Owners of concrete pools want the floor and walls swept without standing there with a brush. They need a suction-side pool cleaner: an automatic cleaner on the end of the pool hose, driven only by the filter pump that they already have. It wanders over floor and walls, sends dirt to the pump's basket, and turns back at the waterline instead of sucking air. It must not stay stuck against walls and steps, nor twist its hose into coils. The owner lifts it out by the hose with the pump stopped. The parts that rub on the floor, and whatever drives the cleaner, must be changeable at home with at most a screwdriver. No lead may touch the water.

The maker is a plastics moulder with hand assembly benches. Side cores in its moulds can draw only square to one another.

| Item | Target or limit |
|---|---|
| Yearly volume | 50,000 |
| Size without hose | 900 mm long, 450 mm wide, 700 mm high at most |
| Dry mass without hose | 2.5 kg at most |
| Supply | 75 to 130 l/min, up to 0.3 bar of suction |
| Hose | 1½ inch pool hose, cuff bore 38.1 mm |
| Travel | at least 1.5 m/min at 100 l/min |
| Dirt picked up | leaves, and grit up to 6 mm |
| Clear way from mouth to hose | 20 mm |
| Pool | up to 3 m deep, rough concrete, chlorinated or salt water, full sun |

---

**What the pump can give**

At 100 l/min and 0.3 bar the pump offers at most 50 W, as flowing water full of grit and leaves. A turbine with gears and wheels could use it, but its blades would stand in a way that must stay clear for 20 mm, and its shafts would run in grit. I use the water's own inertia instead: stop a moving column and it tugs the cleaner along.

One tube with a valve would shut off the pump at every stroke. Two tubes, closed in turn, always leave it one open way. That settles the layout: a foot, a valve, two parallel tubes and a head that joins them to the hose.

**How long the tubes are and how far they lean**

The jolt is density × tube length × flow, so the bore drops out. With 474 mm tubes it is 1000 × 0.474 × 0.00167 = 0.8 N s; 300 mm tubes would give 0.5 N s. The bore can therefore stay near the hose's size: 40 mm, in 44 mm PVC tube. The tubes stand 56 mm apart.

Only the part of the jolt along the floor moves the cleaner. At 60° to the floor that is half, and the hose end would stand about 737 mm high, over the limit. At 30° it is 87%, but the length comes to about 895 mm and the head hangs far out. At 45° it is 71%, and both limits keep real room. The cleaner steps toward the side that the tubes lean to, which I call the rear.

**A valve for dirty water**

The flapper is a 25° wedge of TPU, 35 mm wide, in a chamber that opens by 50°. Its round apex rocks in a notch, so there is no pin to wear. It lands on lips about 4 mm wide beside each port.

A PP baffle under its curved end keeps the apex in place. Only the baffle's two side rails run close, 0.6 mm from the flapper. Its cross bars lie 8 mm below the flapper's end, so that twigs are not sheared there. The opening between the bars is offset, from 29 mm on one side to 34 mm on the other, so that the beat starts unaided. I expect about twelve closures a second, or 12 × 0.8 = 9.6 N of mean thrust.

**Staying on floor and wall**

A 400 mm lobed TPU seal, 2.5 mm thick, turns freely round the foot and follows rough concrete. Inside it the cleaner stands on a TPU wear pad. Six channels in the pad, 24 × 7.5 mm, let in water and dirt from under the seal. Two side openings of 30 × 12 mm draw from above the seal; hinged wings arch over them and lead the water in.

I estimate at least 3 kPa of suction under the foot. Over the pad's 97.6 mm mouth that holds 0.003 × 7,480 = 22 N. The thrust lifts with 9.6 × 0.71 = 6.8 N, which leaves 15 N. With friction of 0.3 that carries 4.6 N on a wall, against an estimated 1.3 to 1.8 N of weight in water. That is for the mean thrust: the hold at the peak of a jolt, and with the weaker suction at 75 l/min, has still to be worked out.

**Turning back at the waterline**

A hinged dive float of HDPE holds about 270 ml of air in two columns, or 2.7 N of lift. That lift acts 240 mm from the pivot, so it gives up to 0.65 N m. The float swings from the front tube to square with the tubes; there two lugs meet the weight holder and the lift turns the cleaner. At 3 m the water presses with 0.03 N/mm², and 0.03 × 21 / 2.4 gives only 0.3 N/mm² in the columns' walls. Buckling governs: with about 150 N/mm² of stiffness left after creep, they bear 150 / 3.2 × (2.4 / 19.8)³ = 0.08 N/mm².

A small blown ASA float adds about 1 N at the head. Low down, behind the rear tube, sits 320 g of ballast. Lead is barred, so it is sintered stainless steel, pressed to the shape of its pocket.

**A mouth and ducts 45° apart**

The foot's mouth faces the floor and the ducts follow the tubes. Their cores would draw 45° apart, which the moulds can't do. Foot and main body are therefore two TPU mouldings, solvent welded. The seam passes beyond the flapper's tip, so both seats belong to one piece.

At 50,000 a year nearly everything else is injection moulded too. Extruded tube varies more than a press fit allows, so each tube end is turned to 43.6 mm. It goes into a socket land of 42.9 mm, wet with soapy water. A solvent that softens both PVC and TPU, and so welds them, is to take the water's place but isn't in the model yet.

**Head, swivel and hose**

The head is two TPU shells parted between the tubes. The rear shell carries the whole neck, so no seam crosses the swivel. Suction draws the acetal hose cone inward with π × 22.9² × 0.03 = 49 N, so the PTFE washer sits under that thrust. A bayonet collar keeps the cone in when the cleaner hangs from its hose. The cone tapers from 38.8 to 37.8 mm, so the 38.1 mm cuff slides on freely and then tightens.

**Coming off a wall**

A bowed 7.5 mm acetal rod with twelve HDPE rollers leads the way. Taken as a straight beam clamped 448 mm apart, it gives 10 × 448³ / (192 × 2,700 × 155) = 11 mm under 10 N. It yields a little, and the rollers let the cleaner slide along. PP clips hold its ends to body and head.

**Building and mending it**

There are no cables, motors or sensors. Hinge pins, ballast screw and spring pins are bought, as is the hose.

- Foot is welded to body; flapper and baffle go up through the mouth.
- Seal and pad follow from below, then wings and hinge pins.
- The loaded weight holder clicks on, and the tubes are pressed through it, their lower ends wet with soapy water.
- The strap clicks into the body, and the finished head is pressed onto the tubes' upper ends, wetted in the same way.
- The dive float is pinned on last, before the hose.

To change the seal, the owner peels the pad off its bead. A screwdriver in the body's windows frees the baffle and flapper.

**Check against the brief**

- **Size:** met. 773 mm long, 400 mm wide over the turning seal, 615 mm high.
- **Mass:** met on an estimate of 2.1 kg; to be weighed.
- **Supply:** to be tested at both ends of the flow range. At 75 l/min the jolt falls to 0.6 N s.
- **Hose:** the taper suits the cuff; its hold is to be tested.
- **Travel:** to be tested. At an estimated 2 to 3 mm a jolt, twelve jolts a second give 1.4 to 2.2 m/min, so the low end would just miss. In that case the tubes must be longer, for which 85 mm of height is left.
- **Grit of 6 mm, and leaves:** to be tested. Such grit fits the 7.5 mm channels, but it must first lift the seal's edge; if it can't, the edge needs notches. Anything thicker than 7.5 mm can enter only by the 12 mm side openings, so acorns stay in the pool.
- **Clear way of 20 mm:** met. The tightest place is 25 mm, beside the flapper in the baffle.
- **Waterline, walls and steps, hose coiling:** to be tested in a pool.
- **Lifting out:** about 4 kg with its water, or 40 N, on two tube sockets whose press fit alone I estimate at 33 N each when worst. That is enough with the pump stopped if both share the load, but a hard pull with the pump running could draw tubes that are only pressed in, as the model has them. A cleaner that drops at the poolside can hurt a foot, so the tubes must also be solvent welded into all four sockets before release. The cuff's hold on the cone is in the same path, so lifting is to be tested before release, and the welded joints pulled in the same test. Tubes and weight holder then stay on for good.
- **Home service:** met for seal, pad, flapper and baffle. The wings ride on the seal, not on the floor, and stay on for good: their bores are closed at the front, so the pressed pins can't be driven out.
- **Lead:** none in the ballast. The PVC tube must be ordered with a lead-free stabiliser, which the model doesn't specify yet.
- **Water and sun:** life to be tested. The TPU is a polyether grade and the acetal is UV stabilised. Salt water can pit the 301 spring pins and the sintered ballast, so their grades must be settled first.
- **Volume:** the processes suit 50,000 a year.

One more weak spot: on dry land the cleaner only just stands. I put its mass centre about 150 mm behind the pad's middle, but the pad ends at 66 mm, so the thin seal has to help hold it up. A steady stance is missed. It needs a prop that carries the cleaner on land, yet neither catches on steps nor lifts the pad where floor meets wall. That shape has still to be worked out, and the model has none. Until then the instructions tell the owner to lay the cleaner down.

design.py (build123d, millimetres) builds the pieces and their assembly, and ends with product, the parts list, where each made piece names the folder of its shop programs. Its other words: bodies: what moves as one, the first standing still; joins: how the copies of a body hold; joints: a tree, each at 0 in the pose drawn; holds_by: the pair that keeps a setting, or hand, or load; flexible: thin and springy; stops: copies that meet at the end of a range; order: each copy with the way it comes from, and how far; show: about six seconds of the product at work; slack: loose by nature, but captive; along: threaded on before the wire is fixed; yearly: how many are made in a year; spec: the ratings, loads, sizes and flows of such a product; turn: leaves its place by turning; tolerances: datums, sizes and fits that matter, by piece. Part 1 of 2:

FILE: design.py
"""Twin-tube suction-side pool cleaner with a flapper valve, a lobed seal and a dive float."""
import functools
from math import asin, atan2, cos, degrees, hypot, radians, sin, tan

from build123d import *


# Drive tubes. Places are given as t along them and s across them in their plane, positive to the rear.
LEAN = 45
TUBE_ORIGIN_Z = 42
TUBE_D = 44
TUBE_WALL = 2
TUBE_S = 28
TUBE_START_T = 142
TUBE_END_T = 616
TUBE_LENGTH = TUBE_END_T - TUBE_START_T
TUBE_SPIGOT = (43.6, 25)  # diameter and length of each turned end
TUBE_CHAMFER = 0.5
SOCKET_R = 25.5
SOCKET_TOP_T = 167
SOCKET_GRIP = (0.7, 8)  # interference on the diameter, and length of the land: pressed in with soapy water, it still grips when the socket has swollen in the pool
DRAFT = 1

# Flapper valve
APEX_T = 112
APEX_R = 4
NOTCH_R = APEX_R + 0.15
FLAPPER_R = 88
FLAPPER_ANGLE = 25
FLAPPER_HALF = 17.5
FLAPPER_WALL = 7.5  # brings it to about 65 g
SEAT_ANGLE = 25  # each side of the tubes' direction
FLAPPER_SWING = 2 * SEAT_ANGLE - FLAPPER_ANGLE
CORE_ANGLE = 68.5  # the chamber opens toward the foot at this angle to the floor
CHAMBER_HALF = (19.6, 17.8)  # at the floor and at the apex
CHAMBER_TOP_Z = 128
CHAMBER_FRONT_S = -43.5
CHAMBER_NOSE = (-51, -1.5, 36)  # y at the floor, y at the top, radius
LEDGE = 1
BAFFLE_R = FLAPPER_R + 0.6
BAFFLE_WALL = 3
BAFFLE_HALF = (19.1, 19.9)  # front and rear
BAFFLE_END_S = 40.9
BAFFLE_DROP = 8  # from the flapper's end to the cross bars: what is caught between them is not sheared
BAFFLE_CHEEK = (17.8, 39)  # half width, and s of the cross bars' outer edges
ORIFICE = (-29, 34, 29)  # from s, to s, width: offset so that the beat starts
BARB_ANGLE = 2  # half way along the rails, where they spring most
BARB_SPAN = 6
BARB = 1.3  # ramped for the way in; its square back catches in the window
BARB_TIP = (BAFFLE_R + 1.85, BAFFLE_R + 2.35)  # radii of the ramp's end and of the catch
THROAT_HALF = (21.6, 19.8)  # at the floor and at the apex's height: clears the barbs
DUCT_HALF = 16.2
PORT_HALF = 13.2  # the flapper lands on 4 mm each side, with 1.7 mm of side play at most
SEAT_LIP = 4  # thickness

# Main body
HOUSING_HALF = 22
HOUSING_WALL = 3.2
FINNED_HALF = 25.5
FINNED_NOSE = (-58.5, -9, 31)  # y at the floor, y at the chamber's top, radius
DUCT_FOOT_T = 28
DUCT_FLAT_HALF = 23
DUCT_FLAT_T = 104
DUCT_FACET = ((42, DUCT_FOOT_T), (54, 116))  # s and t of the outer facet's ends
BORE_FACET = ((37, DUCT_FOOT_T), (49, 118))
BRIDGE_T = 118
FIN_HALF = 33
FIN_THICK = 3.6
FINS = ((85, -33, 98), (73, -40, 88), (61, -46, 77), (49, -51, 66))  # z, front y, rear y
ROOF_R = 53
ROOF_Z = 41
ROOF_RISE = 2.6
NOSE_DEPTH = 14.8  # of the nose that belongs to the foot
SEAT_END_T = 26  # the main body carries the rear seat on to here, 9 mm past the flapper's tip
FLANGE_R = 59.5
FLANGE_Z = 16
SPIGOT_R = 52
SPIGOT_Z = 10.5
BEAD = 0.7  # ramped for the way on; the pad hangs on its square back
BEAD_Z = (11.6, 13)
MOUTH_R = 49
SIDE_OPENING = (30, 12, 28.5)  # width, height, z
PIP_R = 2.5
NOSE_PIP = (26.5, -17.5, 78)  # x of its face, y, z
BODY_GATE = (-54.8, 156)  # s and t of the gate's pad, under the weight holder
STUD_X = (15, 19)  # faces of the forked studs that the weight holder clicks onto
STUD_S = 2.5
STUD_SINK = 2  # their roots lie so far under the sockets' rims
STUD = (4.2, 1.4, 0.9, 3.3, 7.5)  # half width, half slit, barb, height of its catch and of the tip above the rims

# Foot pad and seal
PAD_R = 66
PAD_EDGE_Z = 8.5
PAD_MOUTH_R = 48.8
PAD_SLEEVE_R = 55.5  # as fitted
PAD_STRETCH = 1.4  # on the diameter: the sleeve is stretched over the foot's spigot, so that the seal's suction cannot roll it off the bead
PAD_CHANNELS = (6, 24, 7.5)  # count, width, depth: 1100 mm2, against 700 in the side openings
PAD_WALL = 3.5
SEAL_HOLE_R = PAD_SLEEVE_R + 0.6
SEAL_HUB = (72, 11, 15.6)  # radius, underside, top
SEAL_R = 200
SEAL_THICK = 2.5
SEAL_CONE_Z = 14
LOBES = 6
LOBE_PHASE = 15
LOBE = ((0, 199), (2, 194), (3.2, 181), (5.5, 167), (11, 158), (19, 161), (29, 171), (39, 183), (49, 193), (56, 199))  # angle, radius
SWEPT_RIB = ((20, 71), (37, 124), (48, 166), (57.5, 193))
RIM_RIB = ((-7, 176), (-3, 156), (7, 133), (21, 137), (36, 152), (47.5, 164))
SEAL_RIB = (1.2, 20)  # width of the crest, and the slope of the flanks, which the wings ride over
RIB_HEIGHTS = (0.8, 0.6)
VENTS = (3, 6.5, 88, -103)  # count, diameter, radius, angle

# Wings
HINGE_X = 46
HINGE_Z = 51.5
HINGE_PIN = (4, 45, -20)  # ISO 2338 pin: diameter, length, y of its front end
HINGE_GRIP = 0.15  # on the diameter, in the foot's lugs
HINGE_PLAY = 0.4
LUG_YS = (-7, 5, 17)
LUG_WIDTH = 5
LUG_R = 5.5
KNUCKLE_R = 4.7
KNUCKLE_Y = (-24, 26)
HEEL = (11, 1.5, 2.7)  # length behind the pin, underside below it, top above it
WING_WALL = 3
WING_ROOT = (26, ((-56, 0), (-52, 24), (-45, 43), (-37, 49.5), (-20, 51.5), (2, 51.5), (20, 50.5), (33, 43), (44, 24), (49, 0)))  # x and the inside of the arch
WING_TIP = (206, ((-57, 0), (-52, 19), (-45, 32), (-39, 36.5), (-26, 37.5), (-12, 35), (0, 31), (11, 25), (19, 15), (26, 0)))
WING_EDGE = ((24, 27), (43, 23), (70, 19.5), (116, 10), (140, 17), (210, 22))  # x and z of the lower edge
WING_LIP = 3
WING_ROUND = 1.5  # of the lower edges
WING_END_X = 168  # where the slanted tip would meet the floor
WING_END_SLANT = 33
WING_RIM = 4.5
WING_EAR = (31, -47)
WING_LIFT = 48
GATE_PAD = (6, 2.4)  # length, height
WING_GATE_X = 130  # where the lip stands well clear of the seal

# Weight holder, from the underside of its deck
BAND_R = 30
BAND_DEPTH = 23
BAND_WAIST = (42, -2)  # half width and s of its widest place
BAND_END = (31, 79, 92)  # half width and s of the rear corners, s of the rear end
HOLDER_WALL = 3
HOLDER_BORE_R = TUBE_D / 2 + 0.2
SLEEVE_STEPS = ((28, 8), (26.8, 13))  # radius, height
BRACKET = (49, 73)  # underside and top
BRACKET_R = 27.5
EAR_X = 42
EAR_HALF = 10
EAR_WALL = 4.4
PIVOT_T = 229
PIVOT_D = 10.4
PIN_SHANK_D = 8.4
PIN_BARB = (0.55, 4.5, 4.4)  # height, width across its flats, length
PIN_SLIT = (3.6, 1)  # width, and where it starts under the head
BALLAST_S = 70
BALLAST = (30, 20.6)  # s of its horns' ends, and height: trims the flooded cleaner in weight and balance
BALLAST_PLAY = 0.4
BALLAST_BOSS = (9, 13.5)
COVER_WALL = 2.4
COVER_WELL_R = 4.4
COVER_RECESS = (14, 9, 0.6)  # x, diameter and depth of the two round marks beside the screw
SCREW = (4.2, 16)  # ST4.2 x 16 pan head, with two diameters of full thread in the boss

# Dive float, from its pivot
COLUMN_X = 75.5
COLUMN = ((165, 18), (315, 21))  # height, radius
FLOAT_WALL = 2.4
ARM_LAND = 1  # where the arms' walls end beside the coring
ARM = ((4, 49, 6.4), (16, 51.5, 8.8), (38, 55.8, 10.2), (108, 68.5, 14), (138, 73.3, 16.3), (COLUMN[0][0], COLUMN_X, COLUMN[0][1]))  # height, x, radius
ARM_RINGS = (22, 36, 47, 64, 84, 108, 134)
FINE_RINGS = (29, 41.5)
EYE_RIB = (9.5, 21, 2.4)  # from, to, width
STOP_LUG = (30.5, 4, 9.5, 3.7)  # x of its tip, depth at the tip and at the root, thickness
COLUMN_RINGS = (171, 193, 230, 271, 302)
RING_R = 1.3
EYE_R = 9.3
EYE_X = (EAR_X + 0.2, 54.5)
PIN_HEAD = (13.4, 2.5)
YOKES = ((163, 51, 20), (302, 46.5, 34))  # height, radius, how far forward the bow's centre lies
YOKE_R = 6.5
CHANNEL_R = 3.5
YOKE_LIP = 2
YOKE_SPLAY = 5
BRACE_SLOT = (11, 3.4, 40)  # length, height, how far ahead of the columns
CAP = (24, 309, 318.5)  # radius, lower edge, crown
STOP_FACE = SOCKET_TOP_T + BRACKET[1] - PIVOT_T
DIVE_FORWARD = 90 - LEAN  # from upright to square with the tubes

# Head, from the centre of its bulb
BULB_T = 668
BULB = (22.5, 25, 30)  # ring radius, half width and half thickness of the passage
BULB_DROP = 7  # the ring's lower half lies this much lower
DIMPLE_R = 2.6
HEAD_WALL = 3
DOME_T = 612
DOME_R = 25
HEAD_MOUTH_T = 592
HEAD_RIM_R = 27
COLLAR_R = 29.5
COLLAR = (39, 67)  # lower edge, top
NECK_R = 26.8
BAYONET = (4, 22.5, 45)  # lugs, angle of the first way in, turn to lock
BAYONET_LUG = (0.9, 45)  # depth, and height of its catch
BAYONET_CLICK = 0.25  # the corners of the groove's floor stand so far in the lugs' way
NECK_LAP = (26.4, 4)  # radius and length of the neck's end inside the front shell
NECK_TOP = 58
NECK_BORE_R = 22.8
JOURNAL_R = 22.2
SHOULDER = (25.5, 3)  # radius, thickness: passes between the collar's lugs
WASHER = (22.9, SHOULDER[0], 2)  # radii, thickness
CONE_RIBS = (3, 7.5, 2)  # count, pitch, depth
CUFF_Z = 92
TAPER = (19.4, 18.9, 32)  # radii and length of the taper for a 38 mm (1 1/2 inch) pool hose cuff, which seats with about 70 N
CUFF_BORE = 38.1  # 1 1/2 inch
HOSE_BORE_R = 16.5
HOSE_R = 24
HOSE_PITCH = 5.5
HOSE_STRAIGHT = 44
HOSE_BEND = (290, 18)
EGG = (26.5, 74, 1.5)  # radius, length and the wall
EGG_AT = (-84.5, 620)
EGG_NECK = (10, 33)  # radius, distance of its end from the centre
EGG_SOCKET = 6  # depth
EGG_BEAD = (0.7, 1.2, 3.6)  # height, and from where to where it lies above the socket's floor
EGG_PIP = (3, 0.8)  # radius, height
EGG_CRADLE = (12, 2, 22)  # x, thickness and length of the two ribs under it
PLUG = (1.1, 4)  # thickness of its flange, length of its spigot

# Bumper strap
ROD_D = 7.5
ROD_START = (180.5, 37.5, -26)  # y, z and heading at the lower clip's mouth
ROD_ARCS = ((108, 33), (360, 64), (470, 89))  # radius, heading at its end
ROD_GRIP = 16
ROD_PLAY = 0.15  # on the diameter, in the clips
ROD_CHAMFER = 0.8
ROD_PIN = (2.5, 12, 9)  # ISO 8752 slotted spring pin: diameter, length, distance from the rod's end
ROD_PIN_WALL = (0.5, 0.3)  # its wall and its slot as fitted
COLLAR_SQUEEZE = 0.3  # on the diameter: the soft stop collar stretches over the rod
LOWER_SOCKET = (7.5, 12, 50, 41)  # radius, length of the barrel, whole length, and the depth of the bore
UPPER_SOCKET = (6.2, 25, 31, 26)
KNOB = (5.5, 9)  # radius, distance from the lower clip's mouth
TONGUE_S = 59.5
TONGUE = (12, 5)  # width, thickness
TONGUE_BARB = (1.1, 11, 3.7)  # height, length of its prong, and of a tip short enough to come out under the weight holder
LOOP_FIRST = 13
LOOP_PITCH = 11
LOOP = (22, 3)  # width, thickness
LOOP_LEAD = (0.6, 1)  # of the first loop, across and along the strap's plane
BODY_LOOP_S = 71
HEAD_LOOP_S = 66
BODY_LOOPS = 5
HEAD_LOOPS = 3
ROLLERS = 12
ROLLER_PITCH = 27
ROLLER_R = 9.75
ROLLER_BARREL = 24.5
ROLLER_NOSE = (6.2, 31)  # radius, whole length
ROLLER_BORE = 9
ROLLER_START = 1.5
STOP_COLLAR = (9, 11)

TUBES = Plane(origin=(0, 0, TUBE_ORIGIN_Z), x_dir=(1, 0, 0), z_dir=(0, cos(radians(LEAN)), sin(radians(LEAN))))
CENTRED_ON_FLOOR = (Align.CENTER, Align.CENTER, Align.MIN)


def at_tubes(s, t, x=0):
    return TUBES.from_local_coords((x, s, t))


def polar(angle, radius):
    return radius * cos(radians(angle)), radius * sin(radians(angle))


def between(rows, at):
    """The row for a value of the first column, by straight lines."""
    a, b = next((a, b) for a, b in zip(rows, rows[1:]) if at <= b[0] or b is rows[-1])
    return [u + (v - u) * (at - a[0]) / (b[0] - a[0]) for u, v in zip(a, b)]


def outline(points, plane):
    """A closed polygon; a third number rounds that corner."""
    with BuildSketch(plane) as sketch:
        with BuildLine():
            Polyline(*(point[:2] for point in points), close=True)
        make_face()
        for x, y, radius in (point for point in points if len(point) == 3):
            fillet(sketch.vertices().sort_by_distance((x, y, 0))[0], radius)
    return sketch.sketch


def turned(points):
    """A solid of revolution about z, from (radius, height)."""
    with BuildPart() as part:
        revolve(outline(points, Plane.XZ), Axis.Z)
    return part.part


def across(points, half, draft=0):
    """A (y, z) outline extruded to both sides in x, drafted from the middle."""
    with BuildPart() as part:
        if draft:
            loft([outline(points, Plane.YZ), outline(inset(points, half * tan(radians(draft))), Plane.YZ.offset(half))], ruled=True)
            mirror(about=Plane.YZ)
        else:
            extrude(outline(points, Plane.YZ), half, both=True)
    return part.part


def lengthwise(points):
    """An (x, z) outline extruded to both sides in y."""
    with BuildPart() as part:
        extrude(outline(points, Plane.XZ), 300, both=True)
    return part.part


def inset(points, by):
    """A polygon with each side moved inward."""
    turn = 1 if sum(a[0] * b[1] - a[1] * b[0] for a, b in zip(points, [*points[1:], points[0]])) > 0 else -1
    corners = []
    for before, here, after in zip([points[-1], *points], points, [*points[1:], points[0]]):
        u, v = (Vector(here) - Vector(before)).normalized(), (Vector(after) - Vector(here)).normalized()
        shift = Vector(-u.Y - v.Y, u.X + v.X) * (turn * by / (1 + u.dot(v)))
        corners.append((here[0] + shift.X, here[1] + shift.Y))
    return corners


def lens(half, low, high):
    """A layer from low to high that thins toward both sides in x by the draft."""
    fall = half * tan(radians(DRAFT))
    return lengthwise([(-half, low + fall), (0, low), (half, low + fall), (half, high - fall), (0, high), (-half, high - fall)])


def tube_socket(depth):
    """The room for a tube's end, from z = 0 up: a land that grips and seals, a drafted bore and a lead-in."""
    grip, length = SOCKET_GRIP
    land, mouth = (TUBE_SPIGOT[0] - grip) / 2, TUBE_SPIGOT[0] / 2 + 0.1
    return turned([(0, 0), (land, 0), (land, length), (mouth, depth - 0.8), (mouth + 0.8, depth), (0, depth)])


# ---- Bumper strap


def rod_place(length):
    """y, z and heading of the strap's centre line, so far from the lower clip's mouth."""
    y, z, heading = ROD_START
    for radius, end in ROD_ARCS:
        new = min(end, heading + degrees(max(length, 0) / radius))
        y += radius * (sin(radians(new)) - sin(radians(heading)))
        z += radius * (cos(radians(heading)) - cos(radians(new)))
        length -= radius * radians(new - heading)
        heading = new
    return y + length * cos(radians(heading)), z + length * sin(radians(heading)), heading


ROD_BREAKS = [0]
for (arc_radius, arc_end), arc_start in zip(ROD_ARCS, [ROD_START[2], *(arc[1] for arc in ROD_ARCS)]):
    ROD_BREAKS.append(ROD_BREAKS[-1] + arc_radius * radians(arc_end - arc_start))


def clip_layout(length):
    """For the rod's end there: t of the clip's elbow, the length of its arm, and the arm's angle to the tubes."""
    y, z, heading = rod_place(length)
    mouth = TUBES.to_local_coords(Vector(0, y, z))
    slant = radians(heading - LEAN)
    return mouth.Z + (mouth.Y - TONGUE_S) / tan(slant), abs((mouth.Y - TONGUE_S) / sin(slant)), abs(heading - LEAN)


LOWER_CLIP = clip_layout(0)
UPPER_CLIP = clip_layout(ROD_BREAKS[-1])


def on_rod(start, end):
    """A place on the rod, with z along the chord from start to end."""
    a, b = (Vector(0, *rod_place(length)[:2]) for length in (start, end))
    return Plane(origin=a, x_dir=(1, 0, 0), z_dir=b - a).location


ROLLER_PLACES = [on_rod(ROLLER_START + k * ROLLER_PITCH, ROLLER_START + (k + 1) * ROLLER_PITCH) for k in range(ROLLERS)]
STOP_COLLAR_AT = ROLLER_START + ROLLERS * ROLLER_PITCH + 1.5
ROD_PIN_PLACES = [Location((0, *rod_place(length)[:2]), (0, 90, 0)) for length in (ROD_PIN[2] - ROD_GRIP, ROD_BREAKS[-1] + ROD_GRIP - ROD_PIN[2])]


def make_strap_rod():
    """Acetal rod, bent hot: the bow gives about 10 mm under the cleaner's 10 N of thrust. A cross pin holds each end in its clip."""
    with BuildPart() as rod:
        with BuildLine(Plane.YZ) as path:
            Line(rod_place(-ROD_GRIP)[:2], rod_place(0)[:2])
            for start, end in zip(ROD_BREAKS, ROD_BREAKS[1:]):
                ThreePointArc(*(rod_place(length)[:2] for length in (start, (start + end) / 2, end)))
            Line(rod_place(ROD_BREAKS[-1])[:2], rod_place(ROD_BREAKS[-1] + ROD_GRIP)[:2])
        with BuildSketch(Plane(on_rod(-ROD_GRIP, 0))):
            Circle(ROD_D / 2)
        sweep(path=path.line)
        chamfer(rod.faces().filter_by(GeomType.PLANE).edges(), ROD_CHAMFER)
        with Locations(*ROD_PIN_PLACES):
            Cylinder(ROD_PIN[0] / 2, 2 * ROD_D, mode=Mode.SUBTRACT)
    return rod.part


def make_strap_pin():
    (d, length, _), (wall, slot) = ROD_PIN, ROD_PIN_WALL
    with BuildPart() as pin:
        Cylinder(d / 2, length)
        chamfer(pin.edges().filter_by(GeomType.CIRCLE), wall, wall / 2)
        Hole(d / 2 - wall)
        Box(slot, d, length, align=(Align.CENTER, Align.MAX, Align.CENTER), mode=Mode.SUBTRACT)
    return pin.part


def clip_axis(layout):
    """The plane at a clip's mouth, z pointing out along the rod."""
    _, arm, angle = layout
    way = Vector(0, sin(radians(angle)), -cos(radians(angle)))
    return Plane(origin=way * arm, x_dir=(1, 0, 0), z_dir=way)


def clip_bore(hollow):
    bore = (ROD_D + ROD_PLAY) / 2
    return turned([(0, -hollow), (1.2, -hollow), (2.6, -ROD_GRIP), (bore, -ROD_GRIP), (bore + 0.14, -0.5), (bore + 0.6, 0), (0, 0)])


def strap_clip(layout, socket, knob):
    """A forked tongue along z, an elbow at the origin, and an arm that ends in the rod's socket."""
    _, arm, angle = layout
    socket_r, barrel, length, hollow = socket
    half, shoulder = TONGUE[1] / 2, LOOP_FIRST - LOOP[1] / 2 + 0.03
    catch = LOOP_FIRST + (HEAD_LOOPS - 1) * LOOP_PITCH + LOOP[1] / 2 + 0.25
    barb, prong, tip = TONGUE_BARB
    way, side = Vector(sin(radians(angle)), -cos(radians(angle))), Vector(cos(radians(angle)), sin(radians(angle)))
    end, mitre = way * (arm - ROD_GRIP), half * tan(radians(angle / 2))
    with BuildPart() as clip:
        # Forked tongue with a barb on its outer prong
        add(across([(-half, shoulder - 1), (half, shoulder - 1), (half, catch), (half + barb, catch), (half + barb, catch + 0.6), (half - 0.3, catch + tip), (0.6, catch + tip),
                    (0.6, catch - prong), (-0.6, catch - prong), (-0.6, catch + tip), (0.3 - half, catch + tip), (-half, catch + tip - 2)], TONGUE[0] / 2, 0.6))
        # Elbow and arm, wider than the tongue so that they stop on the first loop
        add(across([(-half, shoulder), (-half, -mitre), tuple(end - side * half)[:2], tuple(end + side * half)[:2], (half, mitre), (half, shoulder)], TONGUE[0] / 2 + 2, 0.6))
        with Locations(clip_axis(layout)):
            add(turned([(0, -length), (1.5, -length), (socket_r, -barrel), (socket_r, -1.6), (socket_r - 1.6, 0), (0, 0)]))
            if knob:
                with Locations((0, socket_r + 2 - KNOB[0], -KNOB[1])):
                    Sphere(KNOB[0])
                with Locations((0, socket_r + 1.6, -KNOB[1])):
                    Box(8, 2, 8, align=(Align.CENTER, Align.MIN, Align.CENTER), mode=Mode.SUBTRACT)
            add(clip_bore(hollow), mode=Mode.SUBTRACT)
            with Locations((0, 0, ROD_PIN[2] - ROD_GRIP)):
                Cylinder(ROD_PIN[0] / 2, 4 * socket_r, rotation=(0, 90, 0), mode=Mode.SUBTRACT)
    return clip.part


def make_lower_clip():
    return strap_clip(LOWER_CLIP, LOWER_SOCKET, True)


def make_upper_clip():
    return strap_clip(UPPER_CLIP, UPPER_SOCKET, False)


def make_roller():
    """A cup whose nose nests in the next roller."""
    nose_r, length = ROLLER_NOSE
    with BuildPart() as roller:
        add(turned([(ROLLER_R - 2.1, 0), (ROLLER_R, 0), (ROLLER_R - 0.35, ROLLER_BARREL, 1.6), (nose_r + 0.1, ROLLER_BARREL, 0.7), (nose_r, length), (ROLLER_BORE / 2, length),
                    (ROLLER_BORE / 2 + 0.12, ROLLER_BARREL - 2.2, 0.6), (ROLLER_R - 2.45, ROLLER_BARREL - 2.2, 0.8)]))
    return roller.part


def make_stop_collar():
    radius, length = STOP_COLLAR
    grip = (ROD_D - COLLAR_SQUEEZE) / 2
    with BuildPart() as collar:
        add(turned([(radius - 2, 0), (radius, 0), (radius - 0.2, length, 1.2), (grip, length), (grip, length - 3.5), (grip + 0.5, length - 4), (radius - 2.15, length - 4, 0.7)]))
    return collar.part


def tongue_way(start, mouth, end):
    """The tunnel through the strap's loops, in the tubes' frame, with a lead-in where the tongue enters the first."""
    width, thick, (wider, thicker) = TONGUE[0] + 0.6, TONGUE[1] + 0.4, LOOP_LEAD
    inside = mouth + (1.5 if end > start else -1.5)
    with BuildPart() as way:
        for t, flare in ((start, 2), (mouth, 2), (inside, 0), (end, 0)):
            with BuildSketch(Plane(origin=(0, TONGUE_S, t))):
                Rectangle(width + flare * wider, thick + flare * thicker)
        loft(ruled=True)
    return way.part


def body_tongue_way():
    return tongue_way(SOCKET_TOP_T, LOWER_CLIP[0] - LOOP_FIRST + LOOP[1] / 2, DUCT_FOOT_T + 12)


def head_tongue_way():
    """From the centre of the head's bulb."""
    first = UPPER_CLIP[0] + LOOP_FIRST - BULB_T
    return tongue_way(first - 20, first - LOOP[1] / 2, first + HEAD_LOOPS * LOOP_PITCH)


# ---- Main body


def wedge(tip_r, angle, length, plane):
    """A wedge that opens toward -y of the plane from a round tip at its origin."""
    touch = polar(angle, tip_r)
    far = (touch[0] + length * sin(radians(angle)), touch[1] - length * cos(radians(angle)))
    with BuildSketch(plane) as sketch:
        with BuildLine():
            ThreePointArc(touch, (0, tip_r), (-touch[0], touch[1]))
            Polyline((-touch[0], touch[1]), (-far[0], far[1]), far, touch)
        make_face()
    return sketch.sketch


APEX = Plane(origin=at_tubes(0, APEX_T), x_dir=TUBES.y_dir, z_dir=(1, 0, 0))


def nosed(z, half, front, radius):
    """A level section of the valve housing: a round nose and two flat sides."""
    corner = front + radius - (radius**2 - half**2) ** 0.5
    with BuildSketch(Plane.XY.offset(z)) as sketch:
        with BuildLine():
            ThreePointArc((half, corner), (0, front), (-half, corner))
            Polyline((-half, corner), (-half, 140), (half, 140), (half, corner))
        make_face()
    return sketch.sketch


def nose_front(z):
    return between([(0, FINNED_NOSE[0]), (CHAMBER_TOP_Z, FINNED_NOSE[1])], z)[1]


def chamber_sides(extra):
    """The room between the chamber's side walls, which close in toward the apex."""
    low, top = (half + extra for half in CHAMBER_HALF)
    return lengthwise([(-low, 0), (low, 0), (top, CHAMBER_TOP_Z), (-top, CHAMBER_TOP_Z)])


@functools.cache
def chamber():
    """The valve chamber from the notch down between both seats, with a ledge for the baffle."""
    with BuildPart() as above_ledge:
        with Locations(APEX):
            Cylinder(BAFFLE_R, 80)
        add(chamber_sides(0), mode=Mode.SUBTRACT)
    with BuildPart() as room:
        extrude(wedge(NOTCH_R, SEAT_ANGLE, 300, APEX), 30, both=True)
        add(chamber_sides(LEDGE), mode=Mode.INTERSECT)
        add(above_ledge.part, mode=Mode.SUBTRACT)
        add(TUBES.location * across([(CHAMBER_FRONT_S + 0.2, 40), (CHAMBER_FRONT_S - 4, -200), (-200, -200), (-200, 40)], 40), mode=Mode.SUBTRACT)
    return room.part


def throat():
    """The chamber's way on down, behind the foot's nose and through its roof."""
    (low_y, top_y, radius), (low, top) = CHAMBER_NOSE, THROAT_HALF
    with BuildPart() as room:
        loft([nosed(0, low, low_y, radius), nosed(CHAMBER_TOP_Z, top, top_y, radius)])
        with Locations((0, MOUTH_R - 12, 0)):
            Box(60, 200, 300, align=(Align.CENTER, Align.MIN, Align.CENTER), mode=Mode.SUBTRACT)
    return room.part


def throat_rear():
    """The end of the rear seat, which leans out over the foot's mouth."""
    half = THROAT_HALF[0] - 0.7
    with BuildPart() as room:
        extrude(wedge(NOTCH_R, SEAT_ANGLE, 300, APEX), 30, both=True)
        add(lengthwise([(-half, 5), (half, 5), (half + 0.6, ROOF_Z + 5), (-half - 0.6, ROOF_Z + 5)]), mode=Mode.INTERSECT)
        with Locations((0, MOUTH_R - 14, 0)):
            Box(60, 200, 300, align=(Align.CENTER, Align.MIN, Align.CENTER), mode=Mode.INTERSECT)
    return room.part


def foot_room():
    return turned([(0, 0), (MOUTH_R + 0.1, 0), (MOUTH_R + 0.1, SPIGOT_Z - 1), (MOUTH_R - 0.3, FLANGE_Z + 4), (MOUTH_R - 4, ROOF_Z - 3), (0, ROOF_Z - 1.5)])


def seat_notch():
    """The notch in the foot's rear that takes the end of the rear seat and centres the main body."""
    low, top = FINNED_HALF + 0.03, FINNED_HALF + 0.3
    with BuildPart() as notch:
        add(lengthwise([(-low, FLANGE_Z + 5), (low, FLANGE_Z + 5), (top, ROOF_Z + 6), (-top, ROOF_Z + 6)]))
        with Locations(TUBES.location * Pos(0, 0, SEAT_END_T)):
            Box(100, 200, 100, align=CENTRED_ON_FLOOR, mode=Mode.INTERSECT)
    return notch.part


@functools.cache
def foot_side():
    """All that lies on the foot's side of the seam: under the roof's top, and the nose up to the top fin."""
    reach, top = ROOF_R + 12, FINS[0][0] + FIN_THICK / 2 + 0.3
    back = [(nose_front(z) + NOSE_DEPTH, z) for z in (ROOF_Z - 5, top)]
    with BuildPart() as side:
        add(turned([(0, 0), (reach, 0), (reach, ROOF_Z + ROOF_RISE * (1 - reach / ROOF_R)), (8, ROOF_Z + ROOF_RISE * (1 - 8 / ROOF_R)), (0, ROOF_Z + ROOF_RISE * (1 - 8 / ROOF_R))]))
        add(across([*back, (-reach + 5, top), (-reach + 5, ROOF_Z - 5)], FIN_HALF + 2, DRAFT))
        add(seat_notch(), mode=Mode.SUBTRACT)
    return side.part


@functools.cache
def duct_rooms():
    """Both tube sockets and the ducts from them down to the seats, in the tubes' frame."""
    (s0, t0), (s1, t1) = BORE_FACET
    bore, notch = TUBE_D / 2 - 1.6, Plane.YZ.shift_origin((0, 0, APEX_T))
    with BuildPart() as lips:
        extrude(wedge(NOTCH_R + SEAT_LIP, SEAT_ANGLE, 300, notch), 30, both=True)
        port = [(PORT_HALF - 0.4, t0 - 1), (PORT_HALF + 0.6, TUBE_START_T)]
        add(lengthwise([*port, *((-x, t) for x, t in reversed(port))]), mode=Mode.SUBTRACT)
    with BuildPart() as duct:
        with Locations((0, TUBE_S, t0)):
            Cone(bore - 1.4, bore, TUBE_START_T - t0, align=CENTRED_ON_FLOOR)
        add(across([(0, t0), (s0, t0), (s1, t1), (s1 + 1, TUBE_START_T), (0, TUBE_START_T)], 30), mode=Mode.INTERSECT)
        flats = [(DUCT_HALF - 0.6, t0), (DUCT_HALF + 0.3, DUCT_FLAT_T), (bore + 1, DUCT_FLAT_T + 14), (bore + 1, TUBE_START_T)]
        extrude(outline([*flats, *((-x, t) for x, t in reversed(flats))], Plane.XZ), 60, both=True, mode=Mode.INTERSECT)
        extrude(wedge(NOTCH_R, SEAT_ANGLE, 300, notch), 30, both=True, mode=Mode.SUBTRACT)
        add(lips.part, mode=Mode.SUBTRACT)
        with Locations((0, TUBE_S, TUBE_START_T)):
            add(tube_socket(SOCKET_TOP_T - TUBE_START_T))
        mirror(about=Plane.XZ)
    return duct.part


def stud_outline(x):
    """Two barbed prongs that close toward each other; pinched together, they let the weight holder go."""
    half, slit, barb, catch, tip = STUD
    prong = [(half, -STUD_SINK - 1), (half, catch), (half + barb, catch), (half + barb, catch + 0.7), (half - 0.6, tip), (slit, tip), (slit, 0.4 - STUD_SINK)]
    return outline([(STUD_S + s, SOCKET_TOP_T + t) for s, t in (*prong, *((-s, t) for s, t in reversed(prong)))], Plane.YZ.offset(x))


def body_ducts():
    """The outside of ducts, sockets and strap loops, in the tubes' frame."""
    (s0, t0), (s1, t1) = DUCT_FACET
    with BuildPart() as ducts:
        with Locations((0, TUBE_S, t0)):
            Cylinder(SOCKET_R, SOCKET_TOP_T - t0, rotation=(0, 0, -90), align=CENTRED_ON_FLOOR)
        add(across([(0, t0 - 5), (s0, t0 - 5), (s0, t0), (s1, t1), (s1 + 3, SOCKET_TOP_T + 5), (0, SOCKET_TOP_T + 5)], 30, DRAFT), mode=Mode.INTERSECT)
        with Locations((DUCT_FLAT_HALF + 5, TUBE_S, 0), (-DUCT_FLAT_HALF - 5, TUBE_S, 0)):
            Box(10, 60, DUCT_FLAT_T, align=CENTRED_ON_FLOOR, mode=Mode.SUBTRACT)
        mirror(about=Plane.XZ)
        # The chamber's side panels lie back between the ducts
        for side in (1, -1):
            extrude(wedge(NOTCH_R + HOUSING_WALL - 0.5, SEAT_ANGLE, 200, Plane.YZ.shift_origin((0, 0, APEX_T)).offset(side * HOUSING_HALF)), 10, dir=(side, 0, 0), mode=Mode.SUBTRACT)
        # Web between the sockets, and the bridge over the notch
        with Locations((0, 0, BRIDGE_T)):
            Box(3, 8, SOCKET_TOP_T - BRIDGE_T, align=CENTRED_ON_FLOOR)
        add(across([(-21, BRIDGE_T - 1.2), (21, BRIDGE_T - 1.2), (21, BRIDGE_T + 2.4), (-21, BRIDGE_T + 2.4)], HOUSING_HALF + 2, DRAFT))
        with Locations((0, 0, BRIDGE_T + 0.6)):
            Cylinder(PIP_R, 2 * HOUSING_HALF + 6, rotation=(0, 90, 0))
        # Flat for the gate
        with Locations((0, *BODY_GATE)):
            Box(4, 3, GATE_PAD[0], align=(Align.CENTER, Align.MIN, Align.CENTER))
        # Plate with two forked studs for the weight holder
        root = SOCKET_TOP_T - STUD_SINK
        add(across([(-21, root - 3.6), (21, root - 3.6), (21, root + 0.3), (-21, root + 0.3)], HOUSING_HALF - 2, DRAFT))
        for side in (1, -1):
            extrude(stud_outline(side * STUD_X[0]), STUD_X[1] - STUD_X[0], dir=(side, 0, 0))
        for k in range(BODY_LOOPS):
            t = LOWER_CLIP[0] - LOOP_FIRST - k * LOOP_PITCH
            add(across([(TUBE_S + 8, t - LOOP[1] / 2), (BODY_LOOP_S, t - LOOP[1] / 2), (BODY_LOOP_S, t + LOOP[1] / 2), (TUBE_S + 8, t + LOOP[1] / 2)], LOOP[0] / 2, DRAFT))
        add(body_tongue_way(), mode=Mode.SUBTRACT)
    return ducts.part


def fin(z, front, rear):
    with BuildPart() as part:
        with BuildSketch(Plane.XY.offset(z - 5)) as plan:
            with BuildLine():
                ThreePointArc((FIN_HALF, front + FIN_HALF), (0, front), (-FIN_HALF, front + FIN_HALF))
                Polyline((-FIN_HALF, front + FIN_HALF), (-FIN_HALF, rear), (FIN_HALF, rear), (FIN_HALF, front + FIN_HALF))
            make_face()
            fillet(plan.vertices().group_by(Axis.Y)[-1], 15)
        extrude(amount=10)
        add(lens(FIN_HALF + 1, z - FIN_THICK / 2, z + FIN_THICK / 2), mode=Mode.INTERSECT)
        rim = [edge for face in part.faces() if abs(face.normal_at().Z) < 0.1 for edge in face.edges() if edge.length > FIN_THICK + 1]
        fillet(rim, 1)
    return part.part


def hinge_bore(d, front, rear):
    """A hole along the right wing's hinge."""
    with BuildPart() as bore:
        with Locations((HINGE_X, front, HINGE_Z)):
            Cylinder(d / 2, rear - front, rotation=(-90, 0, 0), align=CENTRED_ON_FLOOR)
    return bore.part


def lifted(x, z):
    """Where a point of the right wing, given from its hinge, lies when the wing is right up."""
    dx, dz = polar(degrees(atan2(z, x)) + WING_LIFT, hypot(x, z))
    return HINGE_X + dx, HINGE_Z + dz


def hinge_lugs():
    """Three closed eyes on the foot's roof, and between them the ramp on which the lifted wing's heel lands flat."""
    length, under, _ = HEEL
    clear, base = KNUCKLE_R + HINGE_PLAY, ROOF_Z - 2.5
    toe, crest = lifted(-length - 3, -under), lifted(-(clear**2 - under**2) ** 0.5, -under)
    first, last = LUG_YS[0] - LUG_WIDTH / 2, KNUCKLE_Y[1]
    with BuildPart() as eye:
        with BuildSketch(Plane.XZ):
            with BuildLine():
                ThreePointArc((HINGE_X - LUG_R, HINGE_Z), (HINGE_X, HINGE_Z + LUG_R), (HINGE_X + LUG_R, HINGE_Z))
                Polyline((HINGE_X + LUG_R, HINGE_Z), (HINGE_X + LUG_R + 0.2, base), (toe[0] - 0.5, base), (HINGE_X - LUG_R, HINGE_Z))
            make_face()
        extrude(amount=LUG_WIDTH, both=True)
        half = LUG_WIDTH / 2
        add(across([(-half - 0.1, base), (half + 0.1, base), (half - 0.15, HINGE_Z + LUG_R + 1), (0.15 - half, HINGE_Z + LUG_R + 1)], 100), mode=Mode.INTERSECT)
    with BuildPart() as lugs:
        ramp = [(toe[0], base), toe, crest, (HINGE_X - 0.7, HINGE_Z - clear - 0.3), (HINGE_X - 0.5, base)]
        extrude(outline(ramp, Plane.XZ.offset(-first - 1)), last - first - 1, dir=(0, 1, 0))
        with Locations(*((0, y, 0) for y in LUG_YS)):
            add(eye.part)
        add(hinge_bore(HINGE_PIN[0] - HINGE_GRIP, *KNUCKLE_Y), mode=Mode.SUBTRACT)
    return lugs.part


def barb_sector(angle, span, profile):
    """An (x, radius) outline swept about the flapper's axis, in the flapper's frame."""
    with BuildPart() as part:
        revolve(outline([(x, -radius) for x, radius in profile], Plane.XZ).rotate(Axis.X, angle - span / 2), Axis.X, span)
    return part.part


@functools.cache
def valve_housing():
    """The outside of housing, ducts and fins, which the main body and the foot share."""
    top_z, top_front, _ = FINS[0]
    with BuildPart() as housing:
        loft([nosed(z, FINNED_HALF, nose_front(z), FINNED_NOSE[2]) for z in (FLANGE_Z + 1.5, top_z)])
        extrude(nosed(top_z - 0.5, HOUSING_HALF, top_front + 4, FIN_HALF - 2), CHAMBER_TOP_Z + 5 - top_z, dir=(0, 0, 1))
        with BuildPart(mode=Mode.INTERSECT):
            loft([wedge(NOTCH_R + HOUSING_WALL + 0.4, SEAT_ANGLE, 200, APEX), wedge(NOTCH_R + HOUSING_WALL - 0.2, SEAT_ANGLE, 200, APEX.offset(FIN_HALF))], ruled=True)
            mirror(about=Plane.YZ)
        add(TUBES.location * body_ducts())
        for row in FINS:
            add(fin(*row))
    return housing.part


@functools.cache
def body_blank():
    """The housing with the windows for the baffle's barbs, before it is cored."""
    apex_frame, low = TUBES.location * Pos(0, 0, APEX_T), BAFFLE_R + BAFFLE_WALL - 0.4
    with BuildPart() as blank:
        add(valve_housing())
        for side in (1, -1):
            inner, outer = side * (FLAPPER_HALF - 2), side * (FIN_HALF + 1)
            add(apex_frame * barb_sector(BARB_ANGLE, BARB_SPAN + 0.6, [(inner, BAFFLE_R + 0.3), (outer, BAFFLE_R), (outer, low + 0.2), (inner, low - 0.1)]), mode=Mode.SUBTRACT)
    return blank.part


@functools.cache
def make_main_body():
    """Hard polyurethane, with walls thick enough for the flapper's hammering."""
    with BuildPart() as body:
        add(body_blank())
        for room in (foot_side(), chamber(), TUBES.location * duct_rooms()):
            add(room, mode=Mode.SUBTRACT)
    return body.part


@functools.cache
def make_foot():
    """Its mouth and the ducts are cored 45 degrees apart, so it is moulded apart from the main body and bonded on."""
    bead_low, bead_top = BEAD_Z
    with BuildPart() as foot:
        # Spigot with the pad's bead, flange over the seal, flared neck and roof
        add(turned([(0, SPIGOT_Z), (SPIGOT_R - 0.6, SPIGOT_Z), (SPIGOT_R, bead_low), (SPIGOT_R + BEAD, bead_top - 0.4), (SPIGOT_R + BEAD, bead_top), (SPIGOT_R, bead_top),
                    (SPIGOT_R, FLANGE_Z), (FLANGE_R, FLANGE_Z + 0.3), (FLANGE_R, FLANGE_Z + 2.6), (SPIGOT_R + 2, FLANGE_Z + 4), (SPIGOT_R - 1, FLANGE_Z + 8), (MOUTH_R - 0.8, ROOF_Z - 4),
                    (ROOF_R, ROOF_Z - 3.5), (ROOF_R, ROOF_Z + 0.5), (0, ROOF_Z + ROOF_RISE + 0.5)]))
        add(valve_housing())
        add(foot_side(), mode=Mode.INTERSECT)
        add([hinge_lugs(), hinge_lugs().mirror(Plane.YZ)])
        with Locations((0, *NOSE_PIP[1:])):
            Cylinder(PIP_R, 2 * NOSE_PIP[0], rotation=(0, 90, 0))
        # Side openings under the wings
        for side in (1, -1):
            with BuildSketch(Plane(origin=(side * (HOUSING_HALF + 8), 0, SIDE_OPENING[2]), x_dir=(0, 1, 0), z_dir=(side, 0, 0))):
                RectangleRounded(*SIDE_OPENING[:2], 3)
            extrude(amount=30, taper=-DRAFT, mode=Mode.SUBTRACT)
        for room in (foot_room(), throat(), throat_rear()):
            add(room, mode=Mode.SUBTRACT)
    return foot.part


def make_flapper():
    """Two side plates, a recessed web and a curved end; the round apex rocks in the body's notch."""
    inner = FLAPPER_HALF - FLAPPER_WALL
    with BuildPart() as flapper:
        extrude(wedge(APEX_R, FLAPPER_ANGLE / 2, FLAPPER_R + 5, Plane.YZ), FLAPPER_HALF + 1, both=True)
        Cylinder(FLAPPER_R, 60, rotation=(0, 90, 0), mode=Mode.INTERSECT)
        extrude(outline([(FLAPPER_HALF, 0), (FLAPPER_HALF - 0.35, 30), (0.35 - FLAPPER_HALF, 30), (-FLAPPER_HALF, 0), (0.35 - FLAPPER_HALF, -30), (FLAPPER_HALF - 0.35, -30)], Plane.XY), 100, both=True, mode=Mode.INTERSECT)
        top, bottom = -4, FLAPPER_WALL + 0.5 - FLAPPER_R
        for side in (1, -1):
            with BuildSketch(Plane(origin=(0, side * (FLAPPER_WALL / 2 - 0.25), (top + bottom) / 2), x_dir=(1, 0, 0), z_dir=(0, side, 0))):
                RectangleRounded(2 * inner, top - bottom, 3)
            extrude(amount=25, taper=-DRAFT, mode=Mode.SUBTRACT)
    return flapper.part


def baffle_trough(deeper=0):
    """The room between the baffle's rails and above its cross bars."""
    half = ORIFICE[2] / 2
    with BuildPart() as trough:
        add(lengthwise([(-half, -105), (half, -105), (half + 0.4, -70), (-half - 0.4, -70)]))
        Cylinder(FLAPPER_R + BAFFLE_DROP + deeper, 60, rotation=(0, 90, 0), mode=Mode.INTERSECT)
    return trough.part


def make_baffle():
    """Two springy rails under the flapper's end keep its apex in the notch. The water enters between two sunk cross bars.
    A screwdriver in the body's windows presses the barbs back and frees the plate."""
    low, floor = BAFFLE_R + BAFFLE_WALL, FLAPPER_R + BAFFLE_DROP + BAFFLE_WALL
    halves = [(-BAFFLE_END_S, BAFFLE_HALF[0]), (BAFFLE_END_S, BAFFLE_HALF[1])]
    (cheek, end), (front, rear, _) = BAFFLE_CHEEK, ORIFICE
    with BuildPart() as bars:
        for start, stop in ((-end, front), (rear, end)):
            plan = [(cheek, start), (cheek, stop), (-cheek, stop), (-cheek, start)]
            loft([outline(inset(plan, 0.1), Plane.XY.offset(-floor)), outline(inset(plan, -0.25), Plane.XY.offset(20 - floor))], ruled=True)
        Cylinder(floor, 60, rotation=(0, 90, 0), mode=Mode.INTERSECT)
    with BuildPart() as baffle:
        extrude(outline([*((x, s) for s, x in halves), *((-x, s) for s, x in reversed(halves))], Plane.XY), floor, dir=(0, 0, -1))
        Cylinder(low, 60, rotation=(0, 90, 0), mode=Mode.INTERSECT)
        add(bars.part)
        Cylinder(BAFFLE_R, 60, rotation=(0, 90, 0), mode=Mode.SUBTRACT)
        add(baffle_trough(), mode=Mode.SUBTRACT)
        edge, (crest, catch) = between(halves, low * sin(radians(BARB_ANGLE)))[1], BARB_TIP
        barb = ((edge - 1, BAFFLE_R + 0.1), (edge - 0.1, BAFFLE_R + 0.1), (edge + BARB, crest), (edge + BARB, catch), (edge - 1, catch))
        for side in (1, -1):
            add(barb_sector(BARB_ANGLE, BARB_SPAN, [(side * x, r) for x, r in barb]))
    return baffle.part


def make_drive_tube():
    """Its ends are turned to size, since extruded tube strays more than the sockets' grip."""
    bore, outer, spigot, length = TUBE_D / 2 - TUBE_WALL, TUBE_D / 2, TUBE_SPIGOT[0] / 2, TUBE_SPIGOT[1]
    end = [(bore, 0), (spigot - TUBE_CHAMFER, 0), (spigot, TUBE_CHAMFER), (spigot, length), (outer, length + TUBE_CHAMFER)]
    with BuildPart() as tube:
        revolve(outline([*end, *((r, TUBE_LENGTH - z) for r, z in reversed(end))], Plane.XZ), Axis.Z)
    return tube.part


# ---- Foot pad, seal and wings


def pad_channels(wider, depth):
    count, width, _ = PAD_CHANNELS
    half = width / 2 + wider
    with BuildPart() as channels:
        with PolarLocations(PAD_R - 12, count):
            add(across([(-half - 1, -1), (half + 1, -1), (half, depth, 1.5), (-half, depth, 1.5)], 15))
    return channels.part


def pad_pockets():
    """The coring of the blocks, from above."""
    floor, top = PAD_WALL + 1, SEAL_HUB[1] + 1
    with BuildPart() as pockets:
        add(turned([(PAD_SLEEVE_R + 0.6, floor), (PAD_R - PAD_WALL - 0.3, floor), (PAD_R - PAD_WALL, top), (PAD_SLEEVE_R + 0.4, top)]))
        add(pad_channels(PAD_WALL, FLANGE_Z), mode=Mode.SUBTRACT)
    return pockets.part


def make_foot_pad():
    """The wear ring: it stands on six blocks, between which water and dirt come in from under the seal.
    Its sleeve is stretched over the foot's bead, working round the rim, and is the seal's journal; its outer rim carries the seal's hub."""
    bore, sleeve = SPIGOT_R - PAD_STRETCH / 2, PAD_SLEEVE_R - PAD_STRETCH / 2
    top, ring, catch = FLANGE_Z - 0.1, SEAL_HUB[1] - 0.05, BEAD_Z[1] + 0.15
    with BuildPart() as pad:
        add(turned([(PAD_MOUTH_R + 1.8, 0), (PAD_R - 1.5, 0), (PAD_R - 0.3, 2), (PAD_R, PAD_EDGE_Z), (PAD_R - 0.1, ring), (sleeve + 0.1, ring), (sleeve, top),
                    (bore + 0.7, top), (bore + 0.05, top - 1.1), (bore, catch), (bore + BEAD, catch), (bore + BEAD, BEAD_Z[1] - 0.4), (bore, BEAD_Z[0]), (bore - 0.03, SPIGOT_Z),
                    (PAD_MOUTH_R + 0.1, SPIGOT_Z), (PAD_MOUTH_R, PAD_EDGE_Z), (PAD_MOUTH_R + 0.3, 2)]))
        add(pad_channels(0, PAD_CHANNELS[2]), mode=Mode.SUBTRACT)
        add(pad_pockets(), mode=Mode.SUBTRACT)
    return pad.part


def seal_top(radius):
    return between([(SEAL_HUB[0], SEAL_CONE_Z), (SEAL_R, SEAL_THICK)], radius)[1]


def seal_layer(low, high):
    """The seal's cone between two levels measured from its top face."""
    inner, outer = SEAL_HUB[0] - 3, SEAL_R + 10
    return turned([(inner, seal_top(inner) + low), (outer, seal_top(outer) + low), (outer, seal_top(outer) + high), (inner, seal_top(inner) + high)])


def seal_rib(points, height):
    """A low rib on the seal's cone, with shallow flanks and ends that run out."""
    crest, slope = SEAL_RIB
    path, steps = Spline(*(polar(*p) for p in points)), 14
    foot = crest / 2 + (height + 0.6) / tan(radians(slope))
    sections = []
    for k in range(steps + 1):
        at, way = path @ (k / steps), path % (k / steps)
        z = seal_top(at.length) - (height + 0.2) * (k in (0, steps))
        sections.append(outline([(-foot, -0.6), (foot, -0.6), (crest / 2, height), (-crest / 2, height)], Plane(origin=(at.X, at.Y, z), x_dir=(-way.Y, way.X, 0), z_dir=way)))
    with BuildPart() as rib:
        loft(sections)
    return rib.part


def make_seal():
    hub_r, hub_low, hub_top = SEAL_HUB
    count, vent_d, vent_r, vent_angle = VENTS
    turns = [LOBE_PHASE + k * 360 / LOBES for k in range(LOBES)]
    ribs = [seal_rib(points, height) for points, height in zip((SWEPT_RIB, RIM_RIB), RIB_HEIGHTS)]
    with BuildPart() as seal:
        with BuildSketch(Plane.XY.offset(-2)):
            with BuildLine():
                Spline(*(polar(angle + turn, radius) for turn in turns for angle, radius in LOBE), periodic=True)
            make_face()
        extrude(amount=25, dir=(0, 0, 1))
        add(seal_layer(-SEAL_THICK, 0), mode=Mode.INTERSECT)
        for rib in ribs:
            with PolarLocations(0, LOBES, LOBE_PHASE):
                add(rib)
        add(turned([(SEAL_HOLE_R, hub_low), (hub_r - 2, hub_low), (hub_r + 1, hub_low + 1.5), (hub_r - 1, hub_top), (SEAL_HOLE_R + 0.15, hub_top)]))
        with PolarLocations(vent_r, count, vent_angle):
            Cylinder(vent_d / 2, 40, mode=Mode.SUBTRACT)
    return seal.part


def wing_section(station, out):
    """The arch at a station, moved outward by out and closed under the floor."""
    x, points = station
    moved = []
    for k, (y, z) in enumerate(points):
        way = (Vector(points[min(k + 1, len(points) - 1)]) - Vector(points[max(k - 1, 0)])).normalized()
        moved.append((y - way.Y * out, z + way.X * out))
    with BuildSketch(Plane.YZ.offset(x)) as sketch:
        with BuildLine():
            add(Edge.make_spline([Vector(p) for p in moved], parameters=list(range(len(moved)))))
            Polyline(moved[-1], (moved[-1][0], -10 + out), (moved[0][0], -10 + out), moved[0])
        make_face()
    return sketch.sketch


@functools.cache
def wing_arch(out):
    with BuildPart() as arch:
        loft([wing_section(WING_ROOT, out), wing_section(WING_TIP, out)], ruled=True)
    return arch.part


def wing_end(back, z):
    return WING_END_X - back + z * tan(radians(WING_END_SLANT)), z


def wing_bore(rear):
    """Blind at the front, where it stops the pin."""
    return hinge_bore(HINGE_PIN[0] + HINGE_PLAY, HINGE_PIN[2] - 0.6, rear)

@functools.cache
def make_right_wing():
    """An arched scoop over a side opening, with a rolled lip along its lower edges and a rim at its tip."""
    ear_x, ear_y = WING_EAR
    first, last = KNUCKLE_Y
    heel, under, over = HEEL
    with BuildPart() as lip:
        add(lengthwise([*WING_EDGE, *((x, z + WING_WALL + 0.5) for x, z in reversed(WING_EDGE))]))
        add(wing_arch(WING_WALL + WING_LIP), mode=Mode.INTERSECT)
        add(wing_arch(0.2), mode=Mode.SUBTRACT)
        soles = [face for face in lip.faces().filter_by(GeomType.PLANE) if face.normal_at().Z < -0.8]
        fillet([edge for face in soles for edge in face.edges() if edge.bounding_box().size.X > 1], WING_ROUND)
    with BuildPart() as rim:
        add(lengthwise([wing_end(WING_RIM, 5), wing_end(-2, 5), wing_end(-2, 55), wing_end(WING_RIM, 55)]))
        add(wing_arch(WING_WALL + WING_RIM), mode=Mode.INTERSECT)
    with BuildPart() as wing:
        add([wing_arch(WING_WALL), rim.part])
        # Blend from the knuckles down to the arch
        blend = [(HINGE_X, HINGE_Z + 2), (HINGE_X + KNUCKLE_R - 0.6, HINGE_Z + 2), (HINGE_X + KNUCKLE_R + 4, ROOF_Z), (HINGE_X, ROOF_Z)]
        extrude(outline(blend, Plane.XZ.offset(-first)), last - first, dir=(0, 1, 0))
        add(wing_arch(0), mode=Mode.SUBTRACT)
        add(lengthwise([*((x, z + WING_ROUND + 0.4) for x, z in WING_EDGE), (WING_EDGE[-1][0], -20), (WING_EDGE[0][0], -20)]), mode=Mode.SUBTRACT)
        add(lip.part)
        # Flat for the gate
        with Locations((WING_GATE_X, lip.part.bounding_box().min.Y - 0.1, between(WING_EDGE, WING_GATE_X)[1] + 1)):
            Box(GATE_PAD[0], WING_WALL + 1, GATE_PAD[1], align=(Align.CENTER, Align.MIN, Align.MIN))
        add(lengthwise([wing_end(0, 0), (230, 0), (230, 70), wing_end(0, 70)]), mode=Mode.SUBTRACT)
        # Root: an ear round the foot's front, four knuckles, and the heel behind them
        root = [(0, -90), (ear_x, -90), (ear_x, ear_y - 2), (HINGE_X - 2, ear_y + 9), (HINGE_X + 0.3, first - 2), (HINGE_X + 0.3, 90), (0, 90)]
        loft([outline(inset(root, 1), Plane.XY), outline(inset(root, -0.2), Plane.XY.offset(62))], mode=Mode.SUBTRACT)
        add(hinge_bore(2 * KNUCKLE_R, first, last))
        with Locations((HINGE_X, first, HINGE_Z - under)):
            Box(heel, last - first, under + over, align=(Align.MAX, Align.MIN, Align.MIN))
        for y in LUG_YS:
            with Locations((HINGE_X + LUG_R + 1, y, HINGE_Z)):
                Box(30, LUG_WIDTH + 2 * HINGE_PLAY, 20, align=(Align.MAX, Align.CENTER, Align.CENTER), mode=Mode.SUBTRACT)
        add(wing_bore(last), mode=Mode.SUBTRACT)
    return wing.part


def make_hinge_pin():
    d, length, _ = HINGE_PIN
    with BuildPart() as pin:
        Cylinder(d / 2, length, align=CENTRED_ON_FLOOR)
        chamfer(pin.edges().filter_by(GeomType.CIRCLE), d / 10)
    return pin.part


def make_left_wing():
    with BuildPart() as wing:
        add(make_right_wing())
        mirror(about=Plane.YZ, mode=Mode.REPLACE)
    return wing.part


# ---- Weight holder


def band_plan(less, z):
    radius, waist, (half, corner, end) = BAND_R - less, BAND_WAIST[0] - less, BAND_END
    x, y = polar(-22, radius)
    with BuildSketch(Plane.XY.offset(z)) as sketch:
        with BuildLine():
            ThreePointArc((x, y - TUBE_S), (0, -TUBE_S - radius), (-x, y - TUBE_S))
            Polyline((-x, y - TUBE_S), (-waist, BAND_WAIST[1]), (less - half, corner - less / 2))
            ThreePointArc((less - half, corner - less / 2), (0, end - less), (half - less, corner - less / 2))
            Polyline((half - less, corner - less / 2), (waist, BAND_WAIST[1]), (x, y - TUBE_S))
        make_face()
        fillet(sketch.vertices().filter_by_position(Axis.Y, BAND_WAIST[1] - 1, BAND_WAIST[1] + 1), 25 - less)
        fillet(sketch.vertices().group_by(Axis.Y)[-1], 8 - less)
    return sketch.sketch


def bracket_plan(less, z):
    radius, ear = BRACKET_R - less, EAR_X - less * EAR_WALL / HOLDER_WALL
    x, y = polar(-28, radius)
    with BuildSketch(Plane.XY.offset(z)) as sketch:
        with BuildLine():
            ThreePointArc((x, y - TUBE_S), (0, -TUBE_S - radius), (-x, y - TUBE_S))
            Polyline((-x, y - TUBE_S), (-ear, -EAR_HALF), (-ear, EAR_HALF - less), (0, EAR_HALF + 2 - less), (ear, EAR_HALF - less), (ear, -EAR_HALF), (x, y - TUBE_S))
        make_face()
    return sketch.sketch


@functools.cache
def holder_upper_room():
    """The sleeve's bore, the way for the rear tube, and the pockets in the bracket's ears."""
    bore, (low, top) = HOLDER_BORE_R, BRACKET
    with BuildPart() as pockets:
        loft([bracket_plan(HOLDER_WALL + 0.2, low + HOLDER_WALL), bracket_plan(HOLDER_WALL - 0.1, top + 1)])
        with Locations((0, -TUBE_S, low), (0, TUBE_S, low)):
            Cone(SOCKET_R + 0.3, SOCKET_R, top - low + 2, align=CENTRED_ON_FLOOR, mode=Mode.SUBTRACT)
        add(across([(-0.5 - TUBE_S, low), (-1 - TUBE_S, top + 2), (-2 * TUBE_S - 10, top + 2), (-2 * TUBE_S - 10, low)], EAR_X), mode=Mode.SUBTRACT)
    with BuildPart() as room:
        for s, clear in ((-TUBE_S, 0.75), (TUBE_S, 0.8)):
            with Locations((0, s, 0)):
                add(turned([(0, 0), (bore, 0), (bore, HOLDER_WALL - 0.5), (bore + clear - 0.7, HOLDER_WALL), (bore + clear, top - 0.6), (bore + clear + 0.6, top), (bore + clear + 0.6, top + 1), (0, top + 1)]))
        add(pockets.part)
    return room.part


def stud_slots():
    """Two slots through the deck, with a lead-in from below."""
    with BuildPart() as slots:
        for z, flare in ((0, 1.4), (1.2, 0), (HOLDER_WALL + 0.5, 0)):
            with BuildSketch(Plane(origin=(sum(STUD_X) / 2, STUD_S, z))):
                Rectangle(STUD_X[1] - STUD_X[0] + 0.6 + flare, 2 * STUD[0] + 0.3 + flare)
        loft(ruled=True)
        mirror(about=Plane.YZ)
    return slots.part


@functools.cache
def make_weight_holder():
    low, top = BRACKET
    pivot, hole = PIVOT_T - SOCKET_TOP_T, PIN_SHANK_D / 2 + 0.05
    boss_d, boss_length = BALLAST_BOSS
    with BuildPart() as band:
        extrude(band_plan(0, -BAND_DEPTH), BAND_DEPTH + 10, dir=(0, 0, 1))
        add(lens(BAND_WAIST[0] + 2, -BAND_DEPTH - 5, HOLDER_WALL + 0.4), mode=Mode.INTERSECT)
        loft([band_plan(HOLDER_WALL - 0.1, -BAND_DEPTH), band_plan(HOLDER_WALL + 0.25, 0)], mode=Mode.SUBTRACT)
    with BuildPart() as bracket:
        extrude(bracket_plan(0, low - 1), top - low + 1, dir=(0, 0, 1))
        add(lens(EAR_X + 1, low - 0.5, top + 5), mode=Mode.INTERSECT)
    with BuildPart() as holder:
        add([band.part, bracket.part])
        (r0, h0), (r1, h1) = SLEEVE_STEPS
        with Locations((0, -TUBE_S, 0)):
            add(turned([(0, 1), (r0, 1), (r0, h0 - 0.4), (r1, h0), (r1, h1 - 0.4), (SOCKET_R, h1), (SOCKET_R, low + 2), (0, low + 2)]))
        add(holder_upper_room(), mode=Mode.SUBTRACT)
        with Locations((0, BALLAST_S, 0)):
            add(turned([(0, -boss_length), (boss_d / 2 - 0.15, -boss_length), (boss_d / 2, 0), (0, 0)]))
            add(turned([(0, -boss_length), (2.1, -boss_length), (1.7, 0.6 - boss_length), (1.58, 1), (0, 1)]), mode=Mode.SUBTRACT)
        add(stud_slots(), mode=Mode.SUBTRACT)
        for side in (1, -1):
            with Locations(Location((0, 0, pivot), (0, side * 90, 0))):
                add(turned([(0, EAR_X - 7), (hole, EAR_X - 7), (hole, EAR_X - 0.9), (hole + 0.5, EAR_X), (0, EAR_X)]), mode=Mode.SUBTRACT)
    return holder.part


def ballast_plan(play, z):
    """The crescent between the band's rear end and the rear socket."""
    with BuildSketch() as sketch:
        add(band_plan(HOLDER_WALL + play, 0))
        with Locations((0, BALLAST[0])):
            Rectangle(100, 100, align=(Align.CENTER, Align.MIN), mode=Mode.INTERSECT)
        with Locations((0, TUBE_S)):
            Circle(SOCKET_R + 0.5, mode=Mode.SUBTRACT)
        fillet(sketch.vertices().group_by(Axis.Y)[0], 2.5)
    return Pos(0, 0, z) * sketch.sketch


def make_ballast():
    """Such weights are usually of lead; this one is sintered stainless steel."""
    height, (boss_d, boss_length) = BALLAST[1], BALLAST_BOSS
    with BuildPart() as ballast:
        extrude(ballast_plan(BALLAST_PLAY + 0.1, 0), height, dir=(0, 0, -1))
        with Locations((0, BALLAST_S, 0)):
            Hole(boss_d / 2 + 0.3)
        with Locations((0, BALLAST_S, -height)):
            Cylinder(COVER_WELL_R + COVER_WALL, 2 * (height - boss_length + 0.5), mode=Mode.SUBTRACT)
    return ballast.part
